We keep losing orders at mid-size warehouses that want pallets moved at night without drivers. I'd like us to build a driverless counterbalanced stacker for them. It has to take 1.5 t at a 500 mm load centre, on 800 x 1200 and 1000 x 1200 pallets entered from the short end, including ones with closed bottoms standing on the floor. Fork tops must reach at least 2.7 m, and a full lift with load should take no more than 40 s. It should travel loaded at 1.1 m/s or better and get up a 4% ramp. Floors are dry indoor concrete, with people walking in the same aisles, so ISO 3691-4 applies.

The sites' goods lifts and doors set the size: under 1.2 m wide, 2.4 m high with the forks down, 2.9 m long and 3.1 t empty. The truck itself should turn within a 1.5 m radius. Customers swap forks, so use the standard ISO 2328 class 2A carriage. It must charge itself at our 24 V, 150 A dock, from flat in 2.5 hours. The dock has two flat blades 110 mm apart, 80 mm above the floor. The operator screen we already buy has a VESA 200 mount.

Plan on 150 a year, at a build cost of about 35,000 euros each. Most of that will go on sensors, drives and the battery, so I don't want money sunk in tooling for the rest. We have the usual truck-builder's shop: machining, plate and sheet work, welding, painting and assembly. Foundries, forges, plastics moulders, gear cutters and hydraulics suppliers are all within reach.

**Design reasoning**

**What the load does to the truck**

The fork face sits 130 mm ahead of the front axle, so the rated load acts at 630 mm: 1,500 kg × 0.63 m = 945 kg m. I estimate the empty truck at 2.6 to 2.8 t, with its centre of mass 575 mm behind the axle. At 2.8 t that gives about 1,600 kg m, or 1.7 times the load's moment.

Laden, the rear wheel still carries (1,600 − 945) / 1.045 m, about 630 kg. Each front wheel carries about 18 kN, or 21 kN if braking takes all weight off the rear. These masses need weighing on the first truck.

**Three wheels, with one driving and steering**

Three wheels all stand on an uneven floor without suspension. The rear one drives, brakes and steers ±90° on the centre line, so the truck turns about the middle of its front axle. The rounded rear corner then sweeps 1,351 mm.

The alternative is to drive both front wheels, which carry most of the laden weight. The mast fills the space between them, so the gearboxes would have to go outside, where only 81 mm a side is left within 1.2 m. It also needs a second motor, gearbox and brake.

One wheel is enough for the ramp. Laden, 4% takes 1.7 kN and rolling at an assumed 2% takes 0.84 kN, together 2.5 kN. At a grip of 0.6 the wheel holds 630 × 9.81 × 0.6 = 3.7 kN. Ramps are taken with the forks uphill, which loads this wheel further.

**Traction and steering**

The 1.8 kW motor works through 30:1 on a 250 mm wheel. At 3,000 rpm that gives 1.3 m/s. Rated torque of 157 N m pulls 1.26 kN for level running, and the 470 N m peak pulls 3.76 kN for the ramp.

The drive hangs from a four-point slewing ring under a 30 mm motor plate. Scrubbing the tyre at standstill, empty, takes about 0.6 × 15.1 kN × 100/4 mm = 226 N m. A 0.4 kW servo through 50:1 and gears of 20 and 108 teeth gives 270 N m rated and 540 peak. The ring's seat and the reducer's pilot are milled in one set-up, which fixes the gear centres. The plate is bolted, so no weld distorts that seat.

**A mast that fits under the door**

A single-stage mast would need rails about 3.2 m long for forks at 2.7 m. A three-stage mast fits easily but adds two rails and more chain for height nobody asked for. Two stages of 2,000 mm rail give a 1,500 mm stroke. Two leaf chains double it, so fork tops run from 45 to 3,045 mm.

The inner mast runs on rollers 400 mm apart. The load puts 14.7 kN × 0.73 m = 10.7 kN m on them, so each roller takes about 13 kN. Each 120 x 45 x 15 mm channel sees 5.4 kN m / 77.6 cm³ = 69 MPa from the load alone, a fifth of S355's yield. Flange bending under the rollers and fatigue at the welds are still to be worked out.

The cylinders need 35 kN: twice the load and carriage, plus the inner mast. Two 50 mm bores give 41 kN at 10.5 MPa. At 12 L/min they rise 51 mm/s, so the forks cover 3,000 mm in about 30 s.

Two 63/32 mm cylinders, 560 mm above the pivots, tilt the mast 4° back and 2° forward. They give 27 kN m, against an estimated 16 needed. Spherical bearings at the pivots take up welding error, so nothing is bored after welding.

At 2° forward the fork tips drop 53 mm, and a pallet's base hangs about 100 mm below the fork tops. The controls therefore allow forward tilt only with the fork tops above 200 mm, and bring them lower only with the mast upright again.

Lift pressure gives a load's weight but not where its centre lies. A second sensor on the valve block therefore reads the pull in the tilt cylinders, at 2.6 kN m per MPa. Moving 1.5 t from 500 to 600 mm adds 1.5 kN m, or 0.6 MPa. Both pressures are read with the mast upright, as the pallet comes free. From them the controls work out the load's moment about the front axle, and stop the lift at 1,040 kg m, 10% over the rated 945.

**Ballast without a foundry**

A cast-iron block would need a pattern. Being lighter per litre, it would also fill the 198 mm bay to within 2 mm a side. I use seven flame-cut slabs, 787 kg in all, lowered one by one over two M20 rods. Six corner weights sit beside the drive wheel. Without them and their feet, grip falls to about 2.6 kN, which leaves almost nothing to spare on the ramp.

The cost aim decides the rest of the body in the same way. The chassis is welded from laser-cut and flame-cut plate: a 20 mm floor, 15 mm sides and 50 mm axle cheeks. The two covers are 5 mm ABS, vacuum formed and routed, because injection tools would not pay back on 150 sets a year. The draft and large radii suit forming.

The load wheels run outside the side plates on turned stub axles, which gives the widest stance. Two steel pads, 12 mm off the floor, limit sideways roll.

**Bought parts**

The forks are forged, class 2A, each rated 1,000 kg at 500 mm. Motors, gearbox, cylinders, chains, mast rollers, power pack and nearly all electronics are also bought.

The battery is 24 V, 270 Ah lithium iron phosphate. Lead-acid would help as ballast but could not recharge in time. The dock's blades enter two insulated mouths in the rear skirt, 110 mm apart and 80 mm up.

**Seeing people**

Two safety scanners look out of windows at the rear corners, and a contact edge runs round the rear and sides. The skirt hides a wedge behind the truck until the two fields cross. It therefore sets off at 0.1 m/s, which the contact edge can stop. No safety scanner looks past the forks, so travel that way is held to 0.3 m/s. Forks or a pallet can still crush someone at that speed, so before release safety scanners must be added at the fork end, low enough to look under a raised pallet, at some extra cost. Whether 1.1 m/s is then possible that way has to be worked out from the stopping distance, because braking forks first unloads the drive wheel.

**Cables and hoses**

Main cables run from the battery through a lined slot in the bulkhead to an aluminium controller plate. The drive's cables hang in a loop long enough for full lock. Carriage leads pass over the chain sheaves in their own groove. The lift hoses pass the front wall in grommets.

**Assembly and service**

The welded chassis gets its wheels, bumper and scanners first. The drive is built on the bench, brought in over the rear skirt and lowered into place. Controllers, motors, ballast and power pack follow, and then the mast is hung on two pins. Battery, tower and covers go on last.

With the rear jacked, a socket reaches each drive-wheel bolt through the right-hand window. The battery lifts out upward after the deck cover, its plug and one clamp come off.

**Check against the brief**

- 1.5 t at 500 mm: met by calculation, to be tested. Tipping is estimated at 2.1 t with the mast fully raised and forward, and the lift stops at about 1.65 t if friction takes 8%. An evenly loaded 1,200 mm pallet has its centre at 600 mm, where tipping falls to an estimated 1.85 t, so its rating there must be tested separately. Keeping the rated load's moment would make it 1,500 × 630/730, about 1,290 kg. The lift also stops at a moment of 1,040 kg m, which is about 1,420 kg there. Friction in the cylinders blurs that reading, so this stop is to be tested too. An evenly loaded 1.5 t makes 1,095 kg m and is refused: the buyer must say whether such pallets occur, as they need more ballast and a higher stop.
- Fork height 2.7 m: met, 3,045 mm. The backrest then stands at 3,982 mm, which matters under low roofs.
- Lift in 40 s: met by calculation, about 30 s.
- Width 1.2 m, height 2.4 m, length 2.9 m: met at 1,038, 2,137 and 2,560 mm. Whether the added fork-end scanners fit within 1.2 m is still to be checked, as only 81 mm a side is left beside the load wheels.
- Turning radius 1.5 m: met, 1,351 mm.
- 3.1 t empty: estimated at 2.6 to 2.8 t, but not shown until the first truck is weighed.
- 1.1 m/s loaded: met drive end first with the forks below 500 mm, at 1.3 m/s. Missed forks first, at 0.3 m/s, which includes climbing the ramp.
- 4% ramp: pull and grip met by calculation, 3.76 and 3.7 kN against 2.5, forks uphill only. This takes twice the motor's rated torque, so its heating on the longest ramp at 0.3 m/s has to be worked out.
- Charging in 2.5 h: 270 Ah / 150 A = 1.8 h, to be tested once the dock is confirmed to give 28.8 V.
- Pallets, class 2A carriage, dock blades and VESA 200: met. The forks measure 540 mm over both and go down to 45 mm, with no legs under the load. The carriage is 407 mm over its lips, the contacts sit 110 mm apart and 80 mm up, and the screen's holes are 200 mm apart. Forks swapped in need the same bore for a tip sensor, or a safe way to run without it must be designed.
- ISO 3691-4: missed until safety scanners guard the fork end. The rest is to be tested.
- 35,000 euros: not costed; shop hours and suppliers' prices must be added up before release. Plate weldments, cut ballast, formed covers and a single drive serve it.

One weak spot remains. Only the drive wheel brakes, so a laden stop from 1.3 m/s takes up to about 1 m on the level, and 1.8 m down the ramp, where the slope uses up 1.7 of the 3.7 kN. Both distances rest on the assumed grip and leave out the time before the brake bites, so before release the full stops must be measured and the scanners' fields made to reach beyond them. The model still lacks the fork-end scanners and the scanner fields set from measured stops.

design.py (build123d, millimetres) builds the pieces and their assembly, and ends with product, the parts list, where each made piece names the folder of its shop programs. Its other words: bodies: what moves as one, the first standing still; joins: how the copies of a body hold; joints: a tree, each at 0 in the pose drawn; stops: copies that meet at the end of a range; loops: pins that close a linkage; couples: gears, screws, belts and cables; rolls: how it runs on the floor; cables: drawn only; order: each copy with the way it comes from, and how far; show: about six seconds of the product at work; along: threaded on before the wire is fixed; carries: the load of its use; yearly: how many are made in a year; spec: the ratings, loads, sizes and flows of such a product; drives: what moves each axis; tools: tool points with their payload; unit: two parts of one bought reducer or screw. Part 1 of 4:

FILE: design.py
"""Driverless counterbalanced stacker, 1.5 t.

Sizes and places are in the truck's own frame: X to the forks, Y to the left, the origin on the floor under the front axle.
On the floor the truck stands with its forks along +Y.
"""

import functools
import math

from build123d import *


SIDES = (-1, 1)
NAMED_SIDES = list(zip((1, 2), ("right", "left"), SIDES))
UP, DOWN, AHEAD, BACK, LEFT, RIGHT = (0, 0, 1), (0, 0, -1), (1, 0, 0), (-1, 0, 0), (0, 1, 0), (0, -1, 0)
CLEARANCE = {3: 3.4, 4: 4.5, 5: 5.5, 6: 6.6, 8: 9, 10: 11, 12: 13.5, 16: 17.5, 20: 22}
PITCH = {3: 0.5, 4: 0.7, 5: 0.8, 6: 1, 8: 1.25, 10: 1.5, 12: 1.75, 16: 2, 20: 2.5}
RUNNING, PRESS, BEARING_PRESS, BOND = 0.06, 0.08, 0.03, 0.1  # bearings whose outer ring turns sit in N7
EDGE_BREAK, SCREW_HOLE_D = 0.25, 25  # pieces too large to tumble have their cut edges broken at 45 degrees, with a hand beveller; screw holes are only deburred
CLINCH = {5: (6.4, 8.7, 2), 6: (8.7, 11, 4)}  # self-clinching nuts: hole, body, height


def sin(degrees):
    return math.sin(math.radians(degrees))


def cos(degrees):
    return math.cos(math.radians(degrees))


def tan(degrees):
    return math.tan(math.radians(degrees))


def grid(a, b, at=(0, 0)):
    return [(at[0] + i * a / 2, at[1] + j * b / 2) for i in SIDES for j in SIDES]


def ring(d, count, start=0, at=(0, 0)):
    return [(at[0] + d / 2 * cos(start + 360 * k / count), at[1] + d / 2 * sin(start + 360 * k / count)) for k in range(count)]


def both(x, y):
    return [(x, side * y) for side in SIDES]


# Chassis
BODY_HALF, SIDE_T, REAR_X, CORNER_R = 430, 15, -1245, 180
INNER_HALF, CORNER_X, CORNER_Y = BODY_HALF - SIDE_T, REAR_X + CORNER_R, BODY_HALF - CORNER_R
FLOOR_Z, FLOOR_T, FLOOR_HALF, FLOOR_REAR_X, FLOOR_FRONT_X, FLOOR_R = 45, 20, 465, -1255, -270, 45
FLOOR_TOP = FLOOR_Z + FLOOR_T
FLOOR_NOTCH_X, DRIVE_WELL_D = -305, 350  # the drive wheel drops out through the well
SKIRT_TOP, WINDOW_TOP, WINDOW_X, WINDOW_ANGLE = 290, 183, -1005, 40
SLOT_W, SLOT_H = 220, 30
SEAM_LOW_X, SEAM_HIGH_X, SEAM_R, SEAM_TOP_R = -1020, -995, 45, 58
NOSE_LOW, NOSE_HIGH = (78, 40), (-197, 1033)
LEG_T, LEG_REAR_X, LEG_REAR_Z, LEG_FRONT_Z, LEG_R = 50, -900, 228, 188, 45
ARCH_R, ARCH_T, ARCH_W, ARCH_FROM, ARCH_TO = 115, 10, 70, 78, 195
SOCKET_AT, SOCKET_D, SOCKET_FLANGE = (-533, 852), 70, (100, 120)
SOCKET_HOLES = grid(78, 98)
CHEEK_T, CHEEK_TOP = 50, 250
CHEEK_Y = INNER_HALF - CHEEK_T
BULKHEAD_X, BULKHEAD_T, BRIDGE_Z, BRIDGE_T = -865, 15, 1100, 20
BRIDGE_TOP = BRIDGE_Z + BRIDGE_T
LOOM_SLOT_Y, LOOM_SLOT_Z, LOOM_SLOT = 345, 960, (70, 150)
FRONT_WALL_X, FRONT_WALL_T, FRONT_WALL_R, FRONT_FLANGE = -335, 6, 12, 62
BATTERY_WAY, BATTERY_WAY_DROP = 600, 18  # the flange is cut away where the battery passes
MAST_LOOM_AT, LOOM_HOLE, HOSE_Z, HOSE_HOLE = (165, 720), 90, 235, 50
BEAM_X, BEAM_T, BEAM_Z, BEAM_H = -652, 20, 640, 180
WEB_Y, WEB_T, WEB_REAR_X = 232, 20, -1200
BUMPER_T, BUMPER_H = 25, 40
BUMPER_REAR_YS, BUMPER_SIDE_XS = (-310, -105, 105, 310), (-1015, -975, -660, -350)
BUMPER_LEAD_AT, LEAD_HOLE, LEAD_BORE = (-1030, 290), 24, 18
PAD_AT, PAD_D, PAD_H = both(-940, 365), 80, 33  # anti-tip pads

# Counterweight, battery and power pack
SLAB_X, SLAB_L, SLAB_W, SLAB_T, SLABS, TIE_ROD_Y = -751, 178, 812, 100, 7, 380
SLAB_HOLE, SLAB_MOUTH, LIFTING_EYE = 25, 33, (16, 32)  # a slab hangs on a DIN 580 M16 eye bolt as it is lowered over the rods
WEIGHT_X, WEIGHT_YS, WEIGHT_T, WEIGHTS, WEIGHT_R = -884, (260, 407), 80, 3, 157  # beside the drive wheel, to keep it on the floor under load
WEIGHT_RODS, WEIGHT_ROD_L, WEIGHT_CHANNEL = [(-975, 296), (-975, 380)], 410, (60, 48)
CORNER_FOOT_L, CORNER_FOOT_T = 120, 60  # two a side carry the weights over the window
WEIGHT_Z = FLOOR_TOP + 2 * CORNER_FOOT_T
WEIGHT_TOP = WEIGHT_Z + WEIGHTS * WEIGHT_T
SHELF_Z, SHELF_T = FLOOR_TOP + SLABS * SLAB_T, 10
BUFFER_D, BUFFER_H = 25, 20
PACK_Z, PACK_FEET = SHELF_Z + SHELF_T + BUFFER_H, grid(156, 260)
PORT_X, PORT_Y, PORT_ZS, VALVES_H, PRESSURE_SENSOR_H = 88, 42, (120, 80, 40), 160, 70
PRESSURE_YS = (0, 38)  # the lift's sensor, and the tilt's, which tells where a load's centre lies
BATTERY_X, BATTERY_L, BATTERY_W, BATTERY_H = -497, 240, 560, 655
BATTERY_TOP = FLOOR_TOP + BATTERY_H
PLUG_AT, PLUG = (20, -170), (130, 90, 36)
CLAMP_T, CLAMP_LEG, CLAMP_W, CLAMP_HOLE, CLAMP_Y, CLAMP_SLOT = 5, 65, 200, 45, 70, 17
BATTERY_STOP, BATTERY_LEAD_IN, BATTERY_PLAY = (20, 100, 60), 55, 3

# Load wheels
AXLE_Z, WHEEL_D, WHEEL_W, WHEEL_Y, HUB_D = 105, 210, 85, 434, 180
STUB_D, STUB_L, STUB_COLLAR_D = 50, 73, 58
WHEEL_BEARING, HUB_SHOULDER, HUB_THROAT_D, HUB_DISH_D, HUB_DISH = (45, 100, 25), 17, 88, 160, 5  # 6309
WHEEL_CLIP = (92, 103.5, 3)  # DIN 472
STUB_COLLAR = WHEEL_Y + HUB_SHOULDER - BODY_HALF
STUB_END = STUB_COLLAR + 2 * WHEEL_BEARING[2] - 1
CAP_D, CAP_T, CAP_BOSS, CAP_SEAT = 86, 18, 5, 6

# Drive and steering
STEER_X, DRIVE_D, DRIVE_W, DRIVE_RIM_D = -1045, 250, 100, 210
DRIVE_Z = DRIVE_D / 2
WHEEL_BOLTS, WHEEL_WEB_Y, WHEEL_WEB_T = ring(90, 5, 135), -8, 14
SOCKET_WAY_X, SOCKET_WAY_Z, SOCKET_WAY_D = STEER_X + WHEEL_BOLTS[0][0], DRIVE_Z - WHEEL_BOLTS[0][1], 34  # with the rear on a toe jack, a socket reaches each wheel bolt in turn through the right window
BELL_Z, BELL_TOP, NECK_D, NECK_TOP, COUNTERSHAFT_Y = 258, 310, 196, 400, 84
SPUR_RATIO, BEVEL_RATIO, REDUCER_RATIO = 5, 6, 50
INPUT_D, MESH_GAP = 25, 0.5
SPUR_PINION_R, SPUR_WHEEL_R = (COUNTERSHAFT_Y * share / (1 + SPUR_RATIO) - MESH_GAP / 2 for share in (1, SPUR_RATIO))
MODULE, RING_TEETH, PINION_TEETH, BACKLASH, RING_T = 3, 108, 20, 0.15, 20
PINION_Y = -MODULE * (RING_TEETH + PINION_TEETH) / 2
PINION_Z, PINION_T, PINION_L, PINION_HUB_D, PINION_BORE, PINION_PLAY = 307, 25, 38, 44, 22, 0.02
KEY_W, KEYWAY_W, KEYWAY_TO = 6, 6.06, 13.9  # DIN 6885, keyway D10
SLEW_Z, SLEW_H, SLEW_STEP, SLEW_RACE_D, SLEW_D = BELL_TOP + RING_T, 35, 5, 248, 310
INNER_BOLTS, OUTER_BOLTS, MOTOR_BOLTS = ring(222, 8, 22.5), ring(285, 8, 22.5), ring(178, 4, 45)
SLEW_SEAT, PILOT_PLAY = 3, 0.05  # the ring's seat and the reducer's pilot are cut in one set-up, and hold the gears' centres within 0.1
MOTOR_PLATE_Z, MOTOR_PLATE_T, MOTOR_PLATE_XS, MOTOR_PLATE_HALF = SLEW_Z + SLEW_STEP + SLEW_H - SLEW_SEAT, 30, (-1212, -868), 253
PLATE_BOLT_XS, PLATE_BOLT_Y = [STEER_X + x for x in (-130, -75, 75, 130)], WEB_Y + WEB_T / 2
MOTOR_PLATE_TOP = MOTOR_PLATE_Z + MOTOR_PLATE_T
REDUCER_PILOT_D, REDUCER_BOLTS = 70, grid(82, 82)
MOTOR_L, BRAKE_L, STEER_REDUCER_L, STEER_MOTOR_L = 215, 45, 110, 125
CENTRE_SWITCH_Z, CENTRE_SWITCH_L = 285, 89

# Mast
MAST_X, MAST_HALF, RAIL_DEPTH, RAIL_W, RAIL_WALL, RAIL_L, OUTER_Z = -55, 330, 120, 45, 15, 2000, 50
INNER_HALF_MAST, INNER_Z = 275, 95
RAIL_REAR_X, RAIL_FRONT_X = MAST_X - RAIL_DEPTH / 2, MAST_X + RAIL_DEPTH / 2
LIFT_DOWN, LIFT_UP = -40, 1460
TIE_Z, TIE_T, TIE_REAR_X, TIE_ARM, TIE_OPENING_X = 1800, 50, -285, 20, -245
TIE_TOP = TIE_Z + TIE_T
GUSSET_T, GUSSET_H = 10, 150
HEAD_PLATE_Z, HEAD_PLATE_T, HEAD_PLATE_REAR_X, HEAD_PLATE_R = INNER_Z + RAIL_L, 40, -270, 60
RAM_X, RAM_Y, BARREL_D, RAM_BORE, RAM_D, BARREL_TOP, RAM_LUG_X = -165, 295, 60, 50, 40, 1870, -225
PISTON_L, GLAND_L, RAM_SPIGOT, FOOT_WASHER = 60, 60, (18, 15), (10.5, 28, 4)
RAM_PORT_L, OIL_WAY_D = 45, 8  # the port lies in the cylinder's base, and opens under the piston
BREATHER_D, BREATHER_DEPTH = 4, 7  # the room over the piston breathes at the gland's underside, toward the rail
RAM_LUG_T, RAM_FLOAT, SHOULDER_SCREW = 10, 7, (12, 25)  # the barrel stands on the foot plate only; its lug floats on the screw's shoulder
PISTON_Z = BARREL_TOP - GLAND_L - LIFT_UP - PISTON_L
LUG_T, FOOT_Z, MID_TIE_X, MID_TIE_Z, MID_TIE = 25, 60, -235, 600, (70, 40)
FOOT_TOP = FOOT_Z + LUG_T
INNER_TIE_ZS, INNER_TIE_HALF, INNER_TIE_X = (135, 440), 248, -175
INNER_TIE_FOOT_Y, INNER_TIE_R = 270, 8  # each end widens over the rail's flange
MAST_ROLLER_ZS, CARRIAGE_ROLLER_ZS = (145, 545), (200, 580)
ROLLER_D, ROLLER_W, ROLLER_RACE_W, JOURNAL_D, COLLAR_D = 89.4, 26.7, 20, 35, 45
THRUST_PAD, THRUST_SPIGOT, SHIM_T = (32, 3.6), (16, 8), 1.5  # a pad in each stub runs on the rail's web; its shims leave 0.3 of side play
ROLLER_STUB = dict(spigot_d=25, spigot=14, collar=10, seat=ROLLER_RACE_W)
SHEAVE_PIN = dict(spigot_d=35, spigot=24, collar=9, seat=27)
JOURNAL_CLIP, CLIP_GROOVE, CLIP_LAND = (33, 43, 1.5), 1.6, 3  # DIN 471
SHEAVE_Z, SHEAVE_D, SHEAVE_W, CHAIN_PITCH_D, CHAIN_H, CHAIN_Y = 2003, 136, 44, 130, 15, 207.5
SHEAVE_BEARING, SHEAVE_CLIP, SHEAVE_LIP, SHEAVE_THROAT_D = (35, 72, 27), (62, 75, 2.5), 3, 64  # 3207
CHAIN_GROOVE, CABLE_GROOVE, MAST_CABLE_D = (5.5, 27.5), (33, 42), 8  # leaf chain LH1034 is 20.2 over its pins
KEEPER = (80, 45, 16)  # 8 over the sheave's rims, so that a slack chain stays in its groove
BRACKET_Y = INNER_HALF_MAST - RAIL_W
SHEAVE_Y = BRACKET_Y - SHEAVE_PIN["collar"] + SHEAVE_LIP
CHAIN_REAR_X, CHAIN_FRONT_X = RAM_X - CHAIN_PITCH_D / 2, RAM_X + CHAIN_PITCH_D / 2
REAR_ANCHOR_Z, ANCHOR_L, CHAIN_ROD_L = 1650, 65, 1100
ENCODER_AT, ENCODER_PITCH, WIRE_X = (-265, 20), 76, -255
LIMIT_X, LIMIT_Z = 25, 2030  # off the rail's middle, so that the upper roller's face covers the switch for the last 12 mm
INCLINOMETER_PITCH = 66

# Tilt
PIVOT, PIVOT_D, PIVOT_L, PIVOT_HEAD_D, PIVOT_HEAD_T, PIVOT_SCREW_R = (-242, 170), 40, 64, 82, 8, 30
PIVOT_BALL, PIVOT_BUSH = (PIVOT_D, 53, 28), (62, 53, 22)  # ISO 12240-1 GE40: seat, sphere and width of each ring; they take up what welding leaves out of line
PIVOT_Y, PIVOT_SPACER = CHEEK_Y + PIVOT_BUSH[2] / 2, (54, PIVOT_BUSH[0] - 0.2, CHEEK_T - PIVOT_BUSH[2])  # the spacer backs the outer ring against the side plate
PIVOT_SHIM = (PIVOT_D + 0.1, 50, PIVOT_Y - PIVOT_BALL[2] / 2 - MAST_HALF - LUG_T)  # made up to the gap that the two weldments leave
GREASE_D, GREASE_Z, NIPPLE_DEPTH = 6.8, PIVOT_Y - MAST_HALF, 10
TILT_BACK, TILT_FORWARD, TILT_Z, TILT_BASE_X, TILT_EYE_X, TILT_EYE_R = -4, 2, 730, -580, -250, 40
TILT_Y, TILT_SPAN = MAST_HALF + LUG_T / 2, TILT_EYE_X - TILT_BASE_X
TILT_IN, TILT_OUT, TILT_PORTS, TILT_BARREL, TILT_PISTON = -40, 20, (80, 175), (58, 198), (110, 140)
TILT_PIN_D, CLEVIS_W, CLEVIS_GAP, TILT_HEAD_D, TILT_HEAD_T, TILT_CLIP = 30, 56, 31, 38, 5, (28.6, 38, 1.5)
TILT_BALL, TILT_BUSH = (TILT_PIN_D, 40.7, 30), (47, 40.7, 18)  # ISO 12240-1 GEM30, with a wide inner ring
CLEVIS_STEM, CLEVIS_SLOT, ROD_THREAD_D, ROD_THREAD, ROD_NUT_H = 72, 45, 24, (50, 90), 12  # the rods are screwed in or out until both cylinders bottom together

# Carriage and forks; the bars are ISO 2328 class 2A: 407 over the lips, the lower one 76 above the fork's underside
FORK_X, FORK_Z, FORK_Y, FORK_L, FORK_W, FORK_T, FORK_TIP_T, FORK_TAPER, SHANK_H = 130, 125, 220, 1150, 100, 40, 12, 550, 475
BOARD_T, BOARD_H, LIP_H, BAR_H, BAR_T = 15, 407, 13, 80, 25
BOARD_Z, BOARD_X = FORK_Z - FORK_T + 76, FORK_X - FORK_T - BOARD_T
BOARD_TOP, BAR_X = BOARD_Z + BOARD_H, BOARD_X - BAR_T
UPPER_HALF, LOWER_HALF, NOTCH_PITCH, NOTCH = 385, 355, 55, (12, 8)  # both lips are as wide as the upper bar; the lower bar clears the axle cheeks
CARRIAGE_Y, CARRIAGE_REAR_X, CARRIAGE_TOP = 195, -88, 630
BLOCK_Z, BLOCK, CHAIN_STUD_L = 320, (70, 30, 40), 140  # the anchors stay under the sheaves when the cheeks meet the head plate
LATCH_X, HOOK_X, HOOK_Z = -FORK_T - BOARD_T / 2, -FORK_T - BOARD_T - 1, BOARD_TOP - FORK_Z
END_T, END_Z, END_H, END_W = 12, 405, 240, 78
END_SCREW_ZS, BACKREST_BOLT_ZS, BACKREST_BOLT_X = (505, 538), (430, 620), 100
BACKREST_T, BACKREST_TOP, BACKREST_R, POST_W, MID_RAIL_Z, BACKREST_BAR_YS, BACKREST_BAR_W = 8, 1062, 25, 45, 736, (-290, -97, 97, 290), 30
BACKREST_HALF = UPPER_HALF + END_T
TIP_POCKET, TIP_SENSOR_Z, TIP_SENSOR_IN, TIP_SENSOR_OUT = (25, 20), -6.5, 28, 12
TIP_BORE_D, TIP_BORE_SLOPE = 6.8, 0.7  # the lead's bore runs to the heel in the middle of the blade, where the stress is least
CAMERA_PITCH, JUNCTION_Y, JUNCTION_PITCH, JUNCTION_H = 120, -120, 60, 24

# Covers
COVER_WALL, SEAM_GAP, COVER_SEAM_X, SHOULDER_R = 5, 2, -888, 50
SIDE_DRAFT, TOP_DRAFT, DRAFT_FROM_X = 2.5, 3, -950
LEAN_Z, LEAN, LEAN_R, ROLL_R, UPPER_CORNER_R = 540, 7, 700, 120, 140
RECESS_DEPTH, RECESS_BORDER, RECESS_Z, RECESS_HALVES, RECESS_R = 18, 48, 585, (195, 230), 70
COVER_SCREW_Y, COVER_SCREW_ZS = 240, (820, 1010)
CREST, CREST_R, DECK_SLOPES, DECK_KNEE_X, DECK_KNEE_R, DECK_NOSE_X, DECK_NOSE_R = (-857, 1186), 600, (6, 13), -480, 1500, -245, 56
DECK_HALF, MAST_NOTCH_X, MAST_NOTCH_HALF, DECK_EAR_L, DECK_EAR_R, DECK_SHOULDER_R = 432.5, -315, 345, 79, 52, 47.5
DECK_SCREW_Y, DECK_SCREW_X, DECK_POST_X, DECK_POST = 330, -372, -862, 20
STOP_X, STOP_Y, STOP_HOLE = -925, 325, 22.5  # IEC 60947-5-1 panel hole
STOP_LEADS_AT = both(STOP_X + 20, STOP_Y - 70)
STAY_T, STAY_R, STAY_FLANGE, STAY_Z, STAY_H, STAY_HOLE = 3, 4, 42, 790, 250, 27

# Tower
COLUMN_X, COLUMN, COLUMN_WALL, COLUMN_R, HEAD_Z = -940, (100, 180), 5, 10, 1988
TOWER_FOOT, TOWER_BOLTS, TOWER_CAP_T, TOWER_WAY = (150, 280, 12), grid(110, 236), 8, (44, 76)
COLUMN_Z = BRIDGE_TOP + TOWER_FOOT[2]
HEAD_BOLTS = grid(50, 124)
HEAD_T, HEAD_BEND_R, HEAD_HALF, HEAD_REAR_X, HEAD_TOP = 3, 4, 168, -1087, 2117
HEAD_CHIN_X, HEAD_TIP, HEAD_BROW_X, HEAD_FLANGE = -787, (-760, 2050), -800, 36
LID_SCREWS = [*both(HEAD_REAR_X + 25, 120), *both(HEAD_BROW_X - 25, 120)]
LIDAR_SCREWS, LIDAR_L, LIDAR_CAP_D = grid(80, 50, (0, 2060)), 96, 70
LIDAR_X = HEAD_REAR_X + HEAD_FLANGE + LIDAR_CAP_D / 2 + 6
EYE_AT, EYE_D = (-915, 2053), 30
HEAD_CAMERA_PITCH, HEAD_WINDOW, LENS_DIP = 120, (80, 18), 15  # the lens looks under the top tie at the floor ahead of the forks
SCREEN_Z, SCREEN_W, SCREEN_H, SCREEN_DEPTHS, SCREEN_PLATE = 1442, 310, 360, (88, 66), (250, 250, 5)
SCREEN_X = COLUMN_X - COLUMN[0] / 2 - SCREEN_PLATE[2]
PANE, PANE_AT, PANE_T, PANE_ROOM, PANE_BED, PANE_SQUEEZE = (263, 257), (0, 28), 2, 1.5, 1, 0.3
VESA = grid(200, 200)  # VESA 200
PENDANT_AT, PENDANT_T, PENDANT_LEAD_Z, GLAND_D = (-972, 1790), 70, 1270, 16
PENDANT_MAGNETS, MAGNET_D, MAGNET_H, MAGNET_STUD_D = [(24, 10), (24, -90)], 16, 4.5, 4  # 190 N together

# Rear corner scanners and charging contacts
# The scanners stand in the windows' mouths and look past the skirt, 39 degrees inward: their fields cross 375 mm behind the bumper, which guards the rest
SCANNER_AT, SCANNER_TURN = (-1130, 425), 113
SCANNER_D, SCANNER_H, SCANNER_FOOT_T, SCANNER_PITCH, SCANNER_PLUG_Z = 80, 95, 6, 120, 18
TRAY_X, TRAY_Y, TRAY_H, TRAY_T = WEIGHT_X - CORNER_FOOT_L, WEB_Y + WEB_T + 4, 116, 2
TRAY_Z, TRAY_SCREW_Y = FLOOR_TOP + CORNER_FOOT_T, 375
TRAY_SCREWS = [(TRAY_SCREW_Y, side * CORNER_FOOT_T / 2) for side in SIDES]
COLLECTOR_SCREWS, COLLECTOR_T, SLOT_Z = grid(300, 113, (0, 178)), 14, FLOOR_TOP + SLOT_H / 2
CONTACT, CONTACT_Y, CONTACT_MOUTH = (90, 16, 5), 55, (98, 24)  # each contact lies at the back of its own insulating mouth

# Controller plate; each unit: places (y, z), width, height, depth, screws
PANEL_T, PANEL_HALF, PANEL_Z, PANEL_TOP, UNIT_BASE = 10, 395, 430, 1085, 7
PANEL_X = BULKHEAD_X - PANEL_T
PANEL_SCREWS = grid(750, 615, (0, (PANEL_Z + PANEL_TOP) / 2))
UNITS = {
    "power": ([(-108, 825), (102, 825)], 190, 140, 70, 4),
    "steering": ([(-300, 540)], 160, 120, 55, 4),
    "contactor": ([(-20, 990)], 110, 70, 80, 2),
    "fuse": ([(-150, 990)], 120, 40, 30, 2),
    "branch": ([(-150, 935), (-150, 1050), (-20, 1050)], 100, 36, 28, 2),
    "converter": ([(125, 990)], 150, 90, 40, 2),
    "computer": ([(270, 540)], 220, 130, 55, 4),
    "safety": ([(290, 695)], 190, 100, 70, 2),
}
SOCKETS_A_ROW, SOCKET_ROW_PITCH = 10, 30
PCB_AT, PCB, PCB_R, PCB_HOLES, STANDOFF_H = (-295, 695), (130, 90, 1.6), 3, grid(120, 80) + both(0, 40), 10
PCB_PLUGS = {"supply": (-48, 37), "stop": (-31, 37), "fan": (-14, 37), "valves": (30, 37), "bus": (-20, -37), "sensors": (20, -37)}


def path(corners, close=False):
    """Lines and tangent arcs through corners (x, y) or (x, y, radius)."""
    spots, count, stops, edges = [Vector(c[0], c[1]) for c in corners], len(corners), [], []
    for k, corner in enumerate(corners):
        here, radius = spots[k], corner[2] if len(corner) > 2 else 0
        if not radius:
            stops.append((here, None, here))
            continue
        back, ahead = (spots[k - 1] - here).normalized(), (spots[(k + 1) % count] - here).normalized()
        half = back.get_angle(ahead) / 2
        stops.append((here + back * (radius / tan(half)), here + (back + ahead).normalized() * (radius / sin(half) - radius), here + ahead * (radius / tan(half))))
    for k, (start, middle, end) in enumerate(stops):
        if middle is not None:
            edges.append(Edge.make_three_point_arc(start, middle, end))
        if (close or k < count - 1) and (stops[(k + 1) % count][0] - end).length > 1e-4:
            edges.append(Edge.make_line(end, stops[(k + 1) % count][0]))
    return Wire(edges)


def outline(corners, on=Plane.XY):
    """A sketch through the corners, facing along its plane's normal."""
    turning = sum(a[0] * b[1] - a[1] * b[0] for a, b in zip(corners, corners[1:] + corners[:1]))
    return Face(path(corners if turning > 0 else corners[::-1], True)).moved(Location(on))


def oblong(length, width, radius=0, at=(0, 0), on=Plane.XY):
    return outline([(at[0] + i * length / 2, at[1] + j * width / 2, radius) for i, j in ((-1, -1), (1, -1), (1, 1), (-1, 1))], on)


def mirrored(half, axis=1):
    """The corners of one half, and back along their mirror image."""
    return half + [tuple(-v if k == axis else v for k, v in enumerate(c)) for c in half[::-1]]


def beside(corners, distance):
    """The open line of corners, moved to its right by distance."""
    spots = [Vector(c[0], c[1]) for c in corners]
    ways = [(b - a).normalized() for a, b in zip(spots, spots[1:])]
    moved = []
    for k, corner in enumerate(corners):
        a, b = ways[max(k - 1, 0)], ways[min(k, len(ways) - 1)]
        spot = spots[k] + Vector(a.Y + b.Y, -a.X - b.X) * (distance / (1 + a.dot(b)))
        moved.append((spot.X, spot.Y, corner[2] + math.copysign(1, a.cross(b).Z) * distance if len(corner) > 2 and corner[2] else 0))
    return moved


def strip(corners, thickness, on=Plane.XY):
    """The section of a bent sheet, which lies to the right of the line of corners."""
    return outline(corners + beside(corners, thickness)[::-1], on)


def turned(corners):
    """A half section (radius, z) for a revolve about Z."""
    return outline(corners, Plane.XZ)


def aim(at, out, x=None):
    return Location(Plane(origin=at, z_dir=out, x_dir=x))


def drill(d, spots, depth=None):
    """Holes at the spots: through, or blind against the spot's z axis."""
    with Locations(*spots):
        if depth:
            Cylinder(d / 2, depth, align=(Align.CENTER, Align.CENTER, Align.MAX), mode=Mode.SUBTRACT)
        else:
            Hole(d / 2)


def boss(d, height, *spots):
    with Locations(*spots or [(0, 0, 0)]):
        Cylinder(d / 2, height, align=(Align.CENTER, Align.CENTER, Align.MIN))


def block(length, width, height, at=(0, 0, 0), radius=0, mode=Mode.ADD):
    extrude(oblong(length, width, radius, at[:2], Plane.XY.offset(at[2])), amount=height, mode=mode)


def break_edges(piece, size, holes_from=SCREW_HOLE_D):
    """Chamfers the sharp outside edges of a cut piece; the rims of holes under holes_from are left."""
    if not size:
        return
    sides = {}
    for face in piece.faces():
        for edge in face.edges():
            sides.setdefault(edge, []).append(face)

    def sharp(edge):
        spot = edge @ 0.5
        a, b = (face.normal_at(spot) for face in (sides[edge][0], sides[edge][-1]))
        return a.dot(b) < cos(60) and not piece.part.is_inside(spot + (a - b) * size)

    chamfer([edge for edge in sides if not (edge.is_closed and 2 * edge.radius < holes_from) and sharp(edge)], size)


def teeth(count):
    """An involute gear's outline, 20 degrees, with a tooth on +X."""
    pitch = MODULE * count / 2
    base, tip, root = pitch * cos(20), pitch + MODULE, pitch - 1.25 * MODULE
    involute = lambda r: math.tan(math.acos(base / r)) - math.acos(base / r)
    half = lambda r: (math.pi * MODULE / 2 - BACKLASH) / (2 * pitch) + involute(pitch) - involute(max(r, base))
    spot = lambda r, a: Vector(r * math.cos(a), r * math.sin(a))
    foot, step, edges = max(base, root), 2 * math.pi / count, []
    for k in range(count):
        for side in SIDES:
            edges.append(Edge.make_three_point_arc(*(spot(r, k * step + side * half(r)) for r in (foot, (foot + tip) / 2, tip))))
            if foot > root:
                edges.append(Edge.make_line(*(spot(r, k * step + side * half(r)) for r in (root, foot))))
        edges.append(Edge.make_three_point_arc(*(spot(tip, k * step + side * half(tip)) for side in (-1, 0, 1))))
        edges.append(Edge.make_three_point_arc(spot(root, k * step + half(root)), spot(root, (k + 0.5) * step), spot(root, (k + 1) * step - half(root))))
    return Face(Wire(edges))


# The line of the deck's crown, from the rear cover to the mast
CREST_CORNER = (CREST[0] + CREST_R * sin((DECK_SLOPES[0] - TOP_DRAFT) / 2) / cos((DECK_SLOPES[0] + TOP_DRAFT) / 2),
                CREST[1] - CREST_R + CREST_R * cos((DECK_SLOPES[0] - TOP_DRAFT) / 2) / cos((DECK_SLOPES[0] + TOP_DRAFT) / 2))
DECK_KNEE_Z = CREST_CORNER[1] - (DECK_KNEE_X - CREST_CORNER[0]) * tan(DECK_SLOPES[0])


def hood_z(x):
    return CREST_CORNER[1] + (x - CREST_CORNER[0]) * tan(TOP_DRAFT)


def deck_z(x):
    return DECK_KNEE_Z - (x - DECK_KNEE_X) * tan(DECK_SLOPES[1])


def back_x(z):
    return REAR_X + (z - LEAN_Z) * tan(LEAN)


def crown(start_x, end_x):
    return [(start_x, hood_z(start_x)), (*CREST_CORNER, CREST_R), (DECK_KNEE_X, DECK_KNEE_Z, DECK_KNEE_R), (end_x, deck_z(end_x))]


SIDE_TOP = beside(crown(SEAM_HIGH_X, NOSE_HIGH[0]), SHOULDER_R)
SEAM = [(SEAM_LOW_X, SKIRT_TOP, SEAM_R), (*SIDE_TOP[0][:2], SEAM_TOP_R), *SIDE_TOP[1:]]
HOOD_NORMAL, BACK_NORMAL, DECK_NORMAL = Vector(-sin(TOP_DRAFT), 0, cos(TOP_DRAFT)), Vector(-cos(LEAN), 0, sin(LEAN)), Vector(sin(DECK_SLOPES[1]), 0, cos(DECK_SLOPES[1]))
ROLL_X = (REAR_X + ROLL_R / cos(LEAN) + (hood_z(0) - ROLL_R / cos(TOP_DRAFT) - LEAN_Z) * tan(LEAN)) / (1 - tan(LEAN) * tan(TOP_DRAFT))
ROLL_AT = Vector(ROLL_X, 0, hood_z(ROLL_X) - ROLL_R / cos(TOP_DRAFT))
COVER_SCREWS = [aim((back_x(z), side * COVER_SCREW_Y, z), BACK_NORMAL) for side in SIDES for z in COVER_SCREW_ZS]
DECK_SCREWS = [*(aim((DECK_POST_X, side * DECK_SCREW_Y, CREST[1]), UP) for side in SIDES), *(aim((DECK_SCREW_X, side * DECK_SCREW_Y, deck_z(DECK_SCREW_X)), DECK_NORMAL) for side in SIDES)]
STOP_BUTTONS = [aim((STOP_X, side * STOP_Y, hood_z(STOP_X)), HOOD_NORMAL, LEFT) for side in SIDES]
BUFFER_SEAT, ABOVE = Location((0, 0, -COVER_WALL - BUFFER_H)), Location((0, 0, COVER_WALL))
BUMPER_SCREWS = [*(aim((FLOOR_REAR_X, y, FLOOR_Z + FLOOR_T / 2), BACK) for y in BUMPER_REAR_YS),
                 *(aim((x, side * FLOOR_HALF, FLOOR_Z + FLOOR_T / 2), (0, side, 0)) for side in SIDES for x in BUMPER_SIDE_XS)]
HOSE_WAYS, LOOM_WAY = [aim((FRONT_WALL_X, side * RAM_Y, HOSE_Z), AHEAD) for side in SIDES], aim((FRONT_WALL_X, *MAST_LOOM_AT), AHEAD)
SCANNERS = [Location((x, y, FLOOR_TOP), (0, 0, side * SCANNER_TURN)) for side, (x, y) in zip(SIDES, both(*SCANNER_AT))]
SCANNER_SCREWS = [scanner * Location(spot) for scanner in SCANNERS for spot in both(0, SCANNER_PITCH / 2)]
TRAY_WAY = aim((SOCKET_WAY_X, TRAY_Y + TRAY_T, TRAY_Z - SOCKET_WAY_Z), LEFT)
WEIGHT_ROD_SPOTS = [(x, side * y) for side in SIDES for x, y in WEIGHT_RODS]
TIP_SEAT = aim((FORK_L - TIP_POCKET[0], TIP_SENSOR_Z, FORK_W / 2), (cos(TIP_BORE_SLOPE), sin(TIP_BORE_SLOPE), 0))
LATCH_SEAT = aim((LATCH_X, SHANK_H, FORK_W / 2), LEFT)
CHIN = Vector(HEAD_TIP[0] - HEAD_CHIN_X, 0, HEAD_TIP[1] - HEAD_Z)
HEAD_CAMERA = aim(Vector(HEAD_CHIN_X, 0, HEAD_Z) + CHIN / 2, (CHIN.Z, 0, -CHIN.X), LEFT)


def unit_holes(kind):
    _, width, height, _, screws = UNITS[kind]
    return grid(width - 20, height - 20) if screws == 4 else [(side * (width / 2 - 10), 0) for side in SIDES]


UNIT_SCREWS = [(y + a, z + b) for kind in UNITS for y, z in UNITS[kind][0] for a, b in unit_holes(kind)]
STAY_SCREWS = [(side * COVER_SCREW_Y, z) for side in SIDES for z in (STAY_Z + 30, STAY_Z + STAY_H - 30)]
PCB_SCREWS = [(PCB_AT[0] + a, PCB_AT[1] + b) for a, b in PCB_HOLES]


# Chassis weldment. Upright plates are sketched in the truck's (x, z) or (y, z).
def floor_edge(grow):
    return mirrored([(FLOOR_FRONT_X, FLOOR_HALF + grow), (FLOOR_REAR_X - grow, FLOOR_HALF + grow, FLOOR_R + grow)])


def make_floor_plate(edge_break=EDGE_BREAK):
    with BuildPart() as plate:
        extrude(outline(floor_edge(0) + mirrored([(FLOOR_FRONT_X, -CHEEK_Y), (FLOOR_NOTCH_X, -CHEEK_Y, 10)])), amount=FLOOR_T)
        drill(DRIVE_WELL_D, [(STEER_X, 0)])
        drill(LEAD_HOLE, [BUMPER_LEAD_AT])
        drill(20, both(SLAB_X, TIE_ROD_Y))
        drill(16, WEIGHT_ROD_SPOTS)
        drill(12, PAD_AT)
        drill(6, SCANNER_SCREWS)
        drill(6, [Location((0, 0, -FLOOR_Z)) * spot for spot in BUMPER_SCREWS], 18)
        break_edges(plate, edge_break, holes_from=0)
    return plate.part


def make_side_plate(edge_break=EDGE_BREAK):
    with BuildPart() as plate:
        extrude(outline([(WINDOW_X, FLOOR_TOP), (-100, FLOOR_TOP, 30), (-55, NOSE_LOW[1], 30), (*NOSE_LOW, 45), (*SIDE_TOP[-1][:2], 60), *SEAM[-2::-1],
                         (CORNER_X, SKIRT_TOP), (CORNER_X, WINDOW_TOP), (WINDOW_X, WINDOW_TOP, 8)]), amount=SIDE_T)
        drill(STUB_D + 0.4, [(0, AXLE_Z)])
        drill(SOCKET_D, [SOCKET_AT])
        drill(5, [(SOCKET_AT[0] + a, SOCKET_AT[1] + b) for a, b in SOCKET_HOLES])
        break_edges(plate, edge_break)
    return plate.part


def make_rear_skirt(edge_break=EDGE_BREAK):
    with BuildPart() as skirt:
        extrude(strip(mirrored([(CORNER_X, -BODY_HALF), (REAR_X, -BODY_HALF, CORNER_R)]), SIDE_T, Plane.XY.offset(FLOOR_TOP)), amount=SKIRT_TOP - FLOOR_TOP)
        for side in SIDES:
            x, y, reach = CORNER_X, side * CORNER_Y, 2 * CORNER_R
            window = [(x, y), (x - reach * cos(WINDOW_ANGLE), y + side * reach * sin(WINDOW_ANGLE)), (x + 10, y + side * reach), (x + 10, y)]
            extrude(outline(window), amount=WINDOW_TOP, mode=Mode.SUBTRACT)
        block(4 * SIDE_T, SLOT_W, SLOT_H, (REAR_X, 0, FLOOR_TOP), mode=Mode.SUBTRACT)
        drill(CLEARANCE[8], [aim((REAR_X, y, z), BACK) for y, z in COLLECTOR_SCREWS], SIDE_T)
        break_edges(skirt, edge_break)
    return skirt.part


def make_leg(edge_break=EDGE_BREAK):
    with BuildPart() as leg:
        extrude(outline([(LEG_REAR_X + 18, FLOOR_TOP), (-ARCH_R / 2, FLOOR_TOP), (-ARCH_R / 2, LEG_FRONT_Z), (LEG_REAR_X, LEG_REAR_Z, LEG_R)]), amount=LEG_T)
        drill(2 * (ARCH_R + ARCH_T), [(0, AXLE_Z)])
        break_edges(leg, edge_break)
    return leg.part


def make_wheel_arch():
    with BuildPart() as arch:
        revolve(turned([(ARCH_R, 0), (ARCH_R + ARCH_T, 0), (ARCH_R + ARCH_T, ARCH_W), (ARCH_R, ARCH_W)]), Axis.Z, ARCH_TO - ARCH_FROM)
    return arch.part


def make_axle_cheek(edge_break=EDGE_BREAK):
    with BuildPart() as cheek:
        extrude(outline([(FRONT_WALL_X, FLOOR_TOP), (-100, FLOOR_TOP, 30), (-55, 50, 30), (62, 50, 40), (8, CHEEK_TOP, 40), (FRONT_WALL_X, CHEEK_TOP)]), amount=CHEEK_T)
        drill(STUB_D, [(0, AXLE_Z)])
        drill(PIVOT_BUSH[0] - BEARING_PRESS, [PIVOT])
        break_edges(cheek, edge_break)
    return cheek.part


def make_stub_axle():
    spigot, collar, seat = (STUB_D - RUNNING) / 2, STUB_COLLAR_D / 2, WHEEL_BEARING[0] / 2
    with BuildPart() as stub:
        revolve(turned([(0, -STUB_L), (spigot - 1, -STUB_L), (spigot, 1 - STUB_L), (spigot, 0), (collar, 0), (collar, STUB_COLLAR),
                        (seat, STUB_COLLAR), (seat, STUB_END - 1), (seat - 1, STUB_END), (0, STUB_END)]), Axis.Z)
        drill(12, [(0, 0, STUB_END)], 30)
    return stub.part


def make_rear_bulkhead():
    with BuildPart() as plate:
        extrude(outline(mirrored([(INNER_HALF, FLOOR_TOP), (INNER_HALF, BRIDGE_TOP)], 0)), amount=BULKHEAD_T)
        for side in SIDES:
            extrude(oblong(*LOOM_SLOT, 20, (side * LOOM_SLOT_Y, LOOM_SLOT_Z)), amount=BULKHEAD_T, mode=Mode.SUBTRACT)
        drill(8, PANEL_SCREWS)
    return plate.part


def make_deck_post():
    height = CREST[1] - COVER_WALL - BUFFER_H - BRIDGE_TOP
    with BuildPart() as post:
        block(DECK_POST, DECK_POST, height)
        drill(6, [(0, 0, height)], 12)
    return post.part


def make_front_wall():
    seat = (DECK_SCREWS[2] * BUFFER_SEAT).position
    corner = Vector(FRONT_WALL_X, seat.Z - (FRONT_WALL_X - seat.X) * tan(DECK_SLOPES[1]))
    edge = corner + Vector(-cos(DECK_SLOPES[1]), sin(DECK_SLOPES[1])) * FRONT_FLANGE
    with BuildPart() as wall:
        extrude(strip([(edge.X, edge.Y), (corner.X, corner.Y, FRONT_WALL_R + FRONT_WALL_T), (FRONT_WALL_X, FLOOR_TOP)], FRONT_WALL_T, Plane.XZ), amount=INNER_HALF, both=True)
        block(2 * FRONT_FLANGE + 20, BATTERY_WAY, 100, (FRONT_WALL_X, 0, round(corner.Y) - BATTERY_WAY_DROP), mode=Mode.SUBTRACT)
        for side in SIDES:
            extrude(oblong(100, 130, 15, (side * TILT_Y, TILT_Z + 10), Plane.YZ.offset(FRONT_WALL_X)), amount=-FRONT_WALL_T, mode=Mode.SUBTRACT)
        drill(HOSE_HOLE, HOSE_WAYS, FRONT_WALL_T)
        drill(LOOM_HOLE, [LOOM_WAY], FRONT_WALL_T)
        drill(6, [spot * BUFFER_SEAT for spot in DECK_SCREWS[2:]], FRONT_WALL_T)
    return wall.part


def make_drive_web():
    with BuildPart() as web:
        extrude(outline([(BULKHEAD_X, FLOOR_TOP), (BULKHEAD_X, MOTOR_PLATE_Z), (WEB_REAR_X, MOTOR_PLATE_Z), (WEB_REAR_X, FLOOR_TOP)]), amount=WEB_T)
        drill(12, [(STEER_X, CENTRE_SWITCH_Z)])
        block(SOCKET_WAY_D, 2 * (SOCKET_WAY_Z - FLOOR_TOP) + SOCKET_WAY_D, WEB_T, (SOCKET_WAY_X, FLOOR_TOP, 0), 12, Mode.SUBTRACT)
        drill(10, [aim((x, MOTOR_PLATE_Z, WEB_T / 2), LEFT) for x in PLATE_BOLT_XS], 25)
    return web.part


def make_motor_plate():
    """Bolted in, so that no weld draws the bearing's seat. It is sketched underside up, in the truck's (y, x) about the steering axis."""
    rear, front = (x - STEER_X for x in MOTOR_PLATE_XS)
    with BuildPart() as plate:
        block(2 * MOTOR_PLATE_HALF, front - rear, MOTOR_PLATE_T, (0, (front + rear) / 2, 0), 15)
        drill(SLEW_RACE_D + 6, [(0, 0)])
        drill(SLEW_D + 2 * PILOT_PLAY, [(0, 0, MOTOR_PLATE_T)], SLEW_SEAT)
        drill(REDUCER_PILOT_D + PILOT_PLAY, [(PINION_Y, 0)])
        drill(CLEARANCE[10], OUTER_BOLTS + [(side * PLATE_BOLT_Y, x - STEER_X) for side in SIDES for x in PLATE_BOLT_XS])
        drill(8, [aim((PINION_Y + y, x, 0), DOWN) for x, y in REDUCER_BOLTS], 17)
    return plate.part


def make_tower_bridge():
    with BuildPart() as plate:
        extrude(outline(mirrored([(BULKHEAD_X, INNER_HALF), (-945, INNER_HALF), (COLUMN_X - 85, 160, 30)])), amount=BRIDGE_T)
        block(*TOWER_WAY, BRIDGE_T, (COLUMN_X, 0, 0), 15, Mode.SUBTRACT)
        drill(12, [(COLUMN_X + x, y) for x, y in TOWER_BOLTS])
        drill(LEAD_HOLE, STOP_LEADS_AT)
    return plate.part


def make_tilt_beam():
    with BuildPart() as beam:
        block(2 * INNER_HALF, BEAM_H, BEAM_T, (0, BEAM_Z + BEAM_H / 2, 0))
        drill(8, [(side * CLAMP_Y, BATTERY_TOP + CLAMP_HOLE) for side in SIDES])
    return beam.part


def make_tilt_lug():
    root = BEAM_X + BEAM_T - TILT_BASE_X
    with BuildPart() as lug:
        extrude(oblong(TILT_EYE_R - root, 2 * TILT_EYE_R + 4, at=((TILT_EYE_R + root) / 2, 0)), amount=LUG_T)
        fillet(lug.edges().filter_by(Axis.Z).group_by(Axis.X)[-1], TILT_EYE_R)
        drill(TILT_BUSH[0] - BEARING_PRESS, [(0, 0)])
    return lug.part


def make_pivot_spacer():
    inner, outer, length = PIVOT_SPACER
    with BuildPart() as spacer:
        boss(outer, length)
        drill(inner, [(0, 0)])
    return spacer.part


def make_anti_tip_pad():
    with BuildPart() as pad:
        boss(PAD_D, PAD_H)
        chamfer(pad.edges().group_by(Axis.Z)[-1], 5)
        drill(CLEARANCE[12], [(0, 0)])
        drill(22, [(0, 0, PAD_H)], 18)
    return pad.part


def make_bumper():
    with BuildPart() as edge:
        extrude(outline(floor_edge(BUMPER_T) + floor_edge(0)[::-1], Plane.XY.offset(FLOOR_TOP - BUMPER_H)), amount=BUMPER_H)
        rim = path(floor_edge(BUMPER_T))
        fillet([e for e in edge.edges() if e.length > BUMPER_H + 1 and rim.distance_to((e @ 0.5) - Vector(0, 0, (e @ 0.5).Z)) < 0.1], 8)
        drill(CLEARANCE[6], [spot * Location((0, 0, BUMPER_T)) for spot in BUMPER_SCREWS], BUMPER_T)
        drill(11, [spot * Location((0, 0, BUMPER_T)) for spot in BUMPER_SCREWS], BUMPER_T - 8)
    return edge.part


# Load wheels
def make_wheel_hub():
    rim, throat, bore, groove = HUB_D / 2, HUB_THROAT_D / 2, (WHEEL_BEARING[1] - BEARING_PRESS) / 2, WHEEL_CLIP[1] / 2
    clip_z, dish_z = HUB_SHOULDER + 2 * WHEEL_BEARING[2], WHEEL_W - HUB_DISH
    with BuildPart() as hub:
        revolve(turned([(throat, 0), (rim - 1, 0), (rim, 1), (rim, WHEEL_W - 1), (rim - 1, WHEEL_W), (HUB_DISH_D / 2 + HUB_DISH, WHEEL_W), (HUB_DISH_D / 2, dish_z),
                        (bore + 1, dish_z), (bore, dish_z - 1), (bore, clip_z + 3.15), (groove, clip_z + 3.15), (groove, clip_z), (bore, clip_z),
                        (bore, HUB_SHOULDER), (throat, HUB_SHOULDER)]), Axis.Z)
    return hub.part


def make_hub_cap():
    with BuildPart() as cap:
        revolve(turned([(CLEARANCE[12] / 2, 0), (STUB_COLLAR_D / 2, 0), (STUB_COLLAR_D / 2, CAP_BOSS), (CAP_D / 2, CAP_BOSS), (CAP_D / 2, CAP_T - 8),
                        (CAP_D / 2 - 16, CAP_T), (10, CAP_T), (10, CAP_SEAT), (CLEARANCE[12] / 2, CAP_SEAT)]), Axis.Z)
    return cap.part


def make_tyre(outer, inner, width):
    with BuildPart() as tyre:
        revolve(turned([(inner / 2, 0), (outer / 2, 0, 5), (outer / 2, width, 5), (inner / 2, width)]), Axis.Z)
    return tyre.part


# Drive unit. The gearbox is built on the steering axis, with z = 0 at the floor.
def make_gearbox_case():
    with BuildPart() as case:
        boss(260, BELL_TOP - BELL_Z, (0, 0, BELL_Z))
        boss(152, BELL_TOP - BELL_Z, (0, COUNTERSHAFT_Y, BELL_Z))
        boss(NECK_D, NECK_TOP - BELL_TOP, (0, 0, BELL_TOP))
        extrude(outline(mirrored([(78, BELL_Z), (78, DRIVE_Z - 78, 76)], 0), Plane.XZ.offset(-136)), amount=78)
        boss(110, 48, aim((0, 58, DRIVE_Z), RIGHT))
        drill(142, [(0, COUNTERSHAFT_Y, 288)], 24)
        drill(36, [(0, 0, 288)], 24)
        drill(INPUT_D + 0.2, [(0, 0, NECK_TOP)], NECK_TOP - 280)
        drill(24.2, [(0, COUNTERSHAFT_Y, 270)], 100)
        drill(142, [aim((0, 112, DRIVE_Z), LEFT)], 44)
        drill(45.2, [aim((0, 130, DRIVE_Z), LEFT)], 120)
        drill(10, [(x, y, BELL_TOP) for x, y in INNER_BOLTS], 19)
        drill(8, [(x, y, NECK_TOP) for x, y in MOTOR_BOLTS], 20)
    return case.part


def make_gearbox_input():
    with BuildPart() as shaft:
        revolve(turned([(0, 266), (SPUR_PINION_R, 266), (SPUR_PINION_R, 287.8), (INPUT_D / 2, 287.8), (INPUT_D / 2, NECK_TOP - 2), (0, NECK_TOP - 2)]), Axis.Z)
        block(16.1, 16.1, 40, (0, 0, NECK_TOP - 42), 3, Mode.SUBTRACT)
    return shaft.part


def make_gearbox_countershaft():
    with BuildPart() as shaft:
        revolve(turned([(0, DRIVE_Z + 45), (45 / BEVEL_RATIO, DRIVE_Z + 45), (12, DRIVE_Z + 12 * BEVEL_RATIO), (12, 264.2), (SPUR_WHEEL_R, 264.2), (SPUR_WHEEL_R, 287.8), (0, 287.8)]), Axis.Z)
    return shaft.part


def make_gearbox_output():
    face = COUNTERSHAFT_Y + MESH_GAP
    with BuildPart() as shaft:
        revolve(turned([(0, WHEEL_WEB_Y - 12), (29.95, WHEEL_WEB_Y - 12), (29.95, WHEEL_WEB_Y), (60, WHEEL_WEB_Y), (60, 9.8), (22.5, 9.8), (22.5, face + 45 / BEVEL_RATIO),
                        (45, face + 45 / BEVEL_RATIO), (69, face + 69 / BEVEL_RATIO), (69, 111.8), (22.5, 111.8), (22.5, 129), (0, 129)]), Axis.Z)
        drill(12, [(x, y, 9.8) for x, y in WHEEL_BOLTS], 9.8 - WHEEL_WEB_Y)
    return shaft.part


def make_drive_wheel():
    rim, half = DRIVE_RIM_D / 2, DRIVE_W / 2
    with BuildPart() as wheel:
        revolve(turned([(30, WHEEL_WEB_Y), (rim - 14, WHEEL_WEB_Y, 8), (rim - 10, half), (rim, half), (rim, -half), (rim - 10, -half),
                        (rim - 14, WHEEL_WEB_Y - WHEEL_WEB_T, 8), (30, WHEEL_WEB_Y - WHEEL_WEB_T)]), Axis.Z)
        drill(CLEARANCE[12], WHEEL_BOLTS)
    return wheel.part

def make_traction_stator():
    with BuildPart() as stator:
        boss(200, 12)
        boss(150, MOTOR_L)
        boss(160, 8, *[(0, 0, z) for z in range(30, MOTOR_L - 10, 20)])
        block(46, 90, 70, (89, 0, 130), 6)
        boss(12, 14, *[(96, y, 200) for y in (-28, 0, 28)])
        drill(96, [(0, 0, MOTOR_L - 20)], MOTOR_L - 40)
        drill(24.2, [(0, 0)])
        drill(CLEARANCE[8], [(x, y, 12) for x, y in MOTOR_BOLTS], 12)
    return stator.part


def make_traction_rotor():
    with BuildPart() as rotor:
        block(16, 16, 40, (0, 0, -40), 3)
        boss(24, MOTOR_L + BRAKE_L + 15)
        boss(95, MOTOR_L - 40.4, (0, 0, 20.2))
        boss(104, 8, (0, 0, MOTOR_L + 2))
    return rotor.part


def make_brake():
    with BuildPart() as brake:
        boss(150, BRAKE_L)
        drill(108, [(0, 0, 12)], 12)
        drill(26, [(0, 0)])
    return brake.part


def make_shaft_encoder(bore):
    with BuildPart() as encoder:
        boss(58, 32)
        block(14, 16, 14, (34, 0, 9))
        drill(bore + 0.4, [(0, 0, 18)], 18)
    return encoder.part


def make_slewing_inner_ring():
    race = SLEW_RACE_D / 2
    with BuildPart() as inner:
        revolve(turned([(NECK_D / 2 + 0.1, 0), (race, 0), (race, 14), (race + 5, 20), (race, 26), (race, SLEW_H), (NECK_D / 2 + 0.1, SLEW_H)]), Axis.Z)
        drill(CLEARANCE[10], INNER_BOLTS)
    return inner.part


def make_slewing_outer_ring():
    race, top = SLEW_RACE_D / 2 + 0.15, SLEW_STEP + SLEW_H
    with BuildPart() as outer:
        revolve(turned([(race, SLEW_STEP), (SLEW_D / 2, SLEW_STEP), (SLEW_D / 2, top), (race, top), (race, 26), (race + 5, 20), (race, 14)]), Axis.Z)
        drill(10, OUTER_BOLTS)
    return outer.part


def make_ring_gear():
    with BuildPart() as gear:
        extrude(teeth(RING_TEETH), amount=RING_T, dir=UP)
        drill(NECK_D + 0.1, [(0, 0)])
        chamfer(gear.edges(Select.LAST).filter_by(GeomType.CIRCLE).sort_by(Axis.Z)[0], 1)
        drill(CLEARANCE[10], INNER_BOLTS)
    return gear.part


def make_steering_pinion():
    with BuildPart() as pinion:
        extrude(teeth(PINION_TEETH), amount=PINION_T, dir=UP)
        boss(PINION_HUB_D, PINION_L)
        drill(PINION_BORE + PINION_PLAY, [(0, 0)])
        block(KEYWAY_TO, KEYWAY_W, PINION_L, (KEYWAY_TO / 2, 0, 0), mode=Mode.SUBTRACT)
    return pinion.part


def make_steering_reducer():
    with BuildPart() as case:
        block(100, 100, 12, radius=9)
        boss(90, STEER_REDUCER_L)
        boss(REDUCER_PILOT_D, MOTOR_PLATE_T, (0, 0, -MOTOR_PLATE_T))
        boss(56, 19, (0, 0, -MOTOR_PLATE_T - 19))
        drill(30.2, [(0, 0, 20)], 70)
        drill(74, [(0, 0, 90)], 70)
        drill(14.2, [(0, 0)])
        drill(CLEARANCE[8], [(x, y, 12) for x, y in REDUCER_BOLTS], 12)
    return case.part


def make_steering_output():
    end = PINION_Z + 1 - MOTOR_PLATE_TOP
    with BuildPart() as shaft:
        revolve(turned([(0, end), (PINION_BORE / 2, end), (PINION_BORE / 2, end + PINION_L - 1), (15, end + PINION_L - 1), (15, 20.2), (36, 20.2), (36, 60), (0, 60)]), Axis.Z)
        block(8, KEY_W, 28, (PINION_BORE / 2 + 0.5, 0, end + 5), mode=Mode.SUBTRACT)
        drill(8, [aim((0, 0, end), DOWN)], 21)
    return shaft.part


def make_steering_motor():
    with BuildPart() as motor:
        block(80, 80, STEER_MOTOR_L, radius=18)
        block(18, 30, 24, (49, 0, 85))
        drill(49, [(0, 0, STEER_MOTOR_L - 15)], STEER_MOTOR_L - 30)
        drill(14.2, [(0, 0)])
    return motor.part


def make_steering_rotor():
    with BuildPart() as rotor:
        boss(14, STEER_MOTOR_L + 64.5, (0, 0, -49.5))
        boss(48, STEER_MOTOR_L - 30.4, (0, 0, 15.2))
    return rotor.part


def make_proximity_switch(length):
    with BuildPart() as switch:
        boss(12, length, (0, 0, -length))
        extrude(outline(ring(19.6, 6)), amount=4)
        boss(11, 14)
    return switch.part


# Counterweight, power pack and battery
def make_counterweight_slab():
    with BuildPart() as slab:
        block(SLAB_L, SLAB_W, SLAB_T, radius=15)
        with Locations(*[aim((x, y, 0), DOWN) for x, y in both(0, TIE_ROD_Y)]):
            CounterSinkHole(SLAB_HOLE / 2, SLAB_MOUTH / 2, counter_sink_angle=90)
        drill(LIFTING_EYE[0], [(0, 0, SLAB_T)], LIFTING_EYE[1])
    return slab.part


def make_corner_weight():
    """The left one; turned over, it is the right one. The leads from the window come up its channel."""
    inner, outer = WEIGHT_YS
    with BuildPart() as weight:
        extrude(outline([(WEIGHT_X, CORNER_Y - 10), (WEIGHT_X, outer, 8), (CORNER_X - WEIGHT_R, outer, WEIGHT_R), (CORNER_X - WEIGHT_R, CORNER_Y - 10)]), amount=WEIGHT_T)
        split(bisect_by=Plane.XZ.offset(-inner), keep=Keep.BOTTOM)
        block(WEIGHT_CHANNEL[0], 2 * WEIGHT_CHANNEL[1], WEIGHT_T, (STEER_X, inner, 0), 10, Mode.SUBTRACT)
        drill(CLEARANCE[16], WEIGHT_RODS)
    return weight.part


def make_corner_foot():
    inner, outer = WEIGHT_YS
    with BuildPart() as foot:
        block(CORNER_FOOT_L, outer - inner, CORNER_FOOT_T, (WEIGHT_X - CORNER_FOOT_L / 2, (inner + outer) / 2, 0), 8)
        drill(CLEARANCE[16], WEIGHT_RODS)
        drill(6, [aim((TRAY_X, TRAY_SCREW_Y, CORNER_FOOT_T / 2), BACK)], 12)
    return foot.part


def make_pump_shelf():
    with BuildPart() as shelf:
        block(SLAB_L, SLAB_W, SHELF_T, radius=15)
        drill(CLEARANCE[20], both(0, TIE_ROD_Y))
        drill(6, PACK_FEET)
    return shelf.part


def make_buffer():
    with BuildPart() as buffer:
        boss(BUFFER_D, BUFFER_H)
        boss(6, 9, (0, 0, -9))
        drill(6, [(0, 0, BUFFER_H)], 11)
    return buffer.part


def make_valve_block():
    with BuildPart() as valves:
        block(180, 290, 4, radius=8)
        block(140, 110, VALVES_H)
        boss(36, 55, *[(x, y, VALVES_H) for x, y in grid(70, 54)])
        drill(12, [(0, y, VALVES_H) for y in PRESSURE_YS], 16)
        for z in PORT_ZS:
            for side in SIDES:
                block(28, 20, 20, (PORT_X - 4, side * (PORT_Y - 10), z - 10))
        drill(CLEARANCE[6], [(x, y, 4) for x, y in PACK_FEET], 4)
    return valves.part


def make_pressure_sensor():
    with BuildPart() as sensor:
        boss(12, 12, (0, 0, -12))
        extrude(hexagon(22), amount=10)
        boss(21, PRESSURE_SENSOR_H - 14)
        boss(12, PRESSURE_SENSOR_H)
    return sensor.part


def make_pump_motor():
    with BuildPart() as motor:
        revolve(turned([(0, 0), (69, 0), (69, 20), (66, 20), (66, 215), (69, 215), (69, 250, 10), (0, 250)]), Axis.Z)
        block(30, 50, 100, (70, 0, 120), 5)
    return motor.part


def make_oil_tank():
    with BuildPart() as tank:
        extrude(oblong(138, 275, 20, (0, 137.5), Plane.XZ), amount=-300)
        extrude(oblong(130, 267, 16, (0, 137.5), Plane.XZ.offset(-4)), amount=-292, mode=Mode.SUBTRACT)
        boss(44, 22, (0, 240, 273))
    return tank.part


def make_battery():
    with BuildPart() as battery:
        block(BATTERY_L, BATTERY_W, BATTERY_H, radius=8)
        block(BATTERY_L - 110, BATTERY_W - 120, 4, (35, 0, BATTERY_H), 8)
        block(*PLUG, (*PLUG_AT, BATTERY_H), 4)
        for side in SIDES:
            block(70, 10, 45, (0, side * (BATTERY_W / 2 - 15), BATTERY_H))
            drill(26, [aim((0, side * BATTERY_W / 2, BATTERY_H + 24), (0, side, 0))], 30)
        drill(8, [(BEAM_X + BEAM_T + CLAMP_HOLE - BATTERY_X, side * CLAMP_Y, BATTERY_H) for side in SIDES], 18)
    return battery.part


def make_battery_clamp():
    with BuildPart() as clamp:
        extrude(strip([(CLAMP_LEG, 0), (0, 0, 2.2 * CLAMP_T), (0, CLAMP_LEG)], CLAMP_T, Plane.XZ), amount=CLAMP_W / 2, both=True)
        with BuildSketch(Plane.XY, Plane((0, 0, 0), UP, AHEAD)):
            with Locations(*both(CLAMP_HOLE, CLAMP_Y)):
                SlotOverall(CLAMP_SLOT, CLEARANCE[8])
        extrude(amount=CLAMP_T, mode=Mode.SUBTRACT)
    return clamp.part
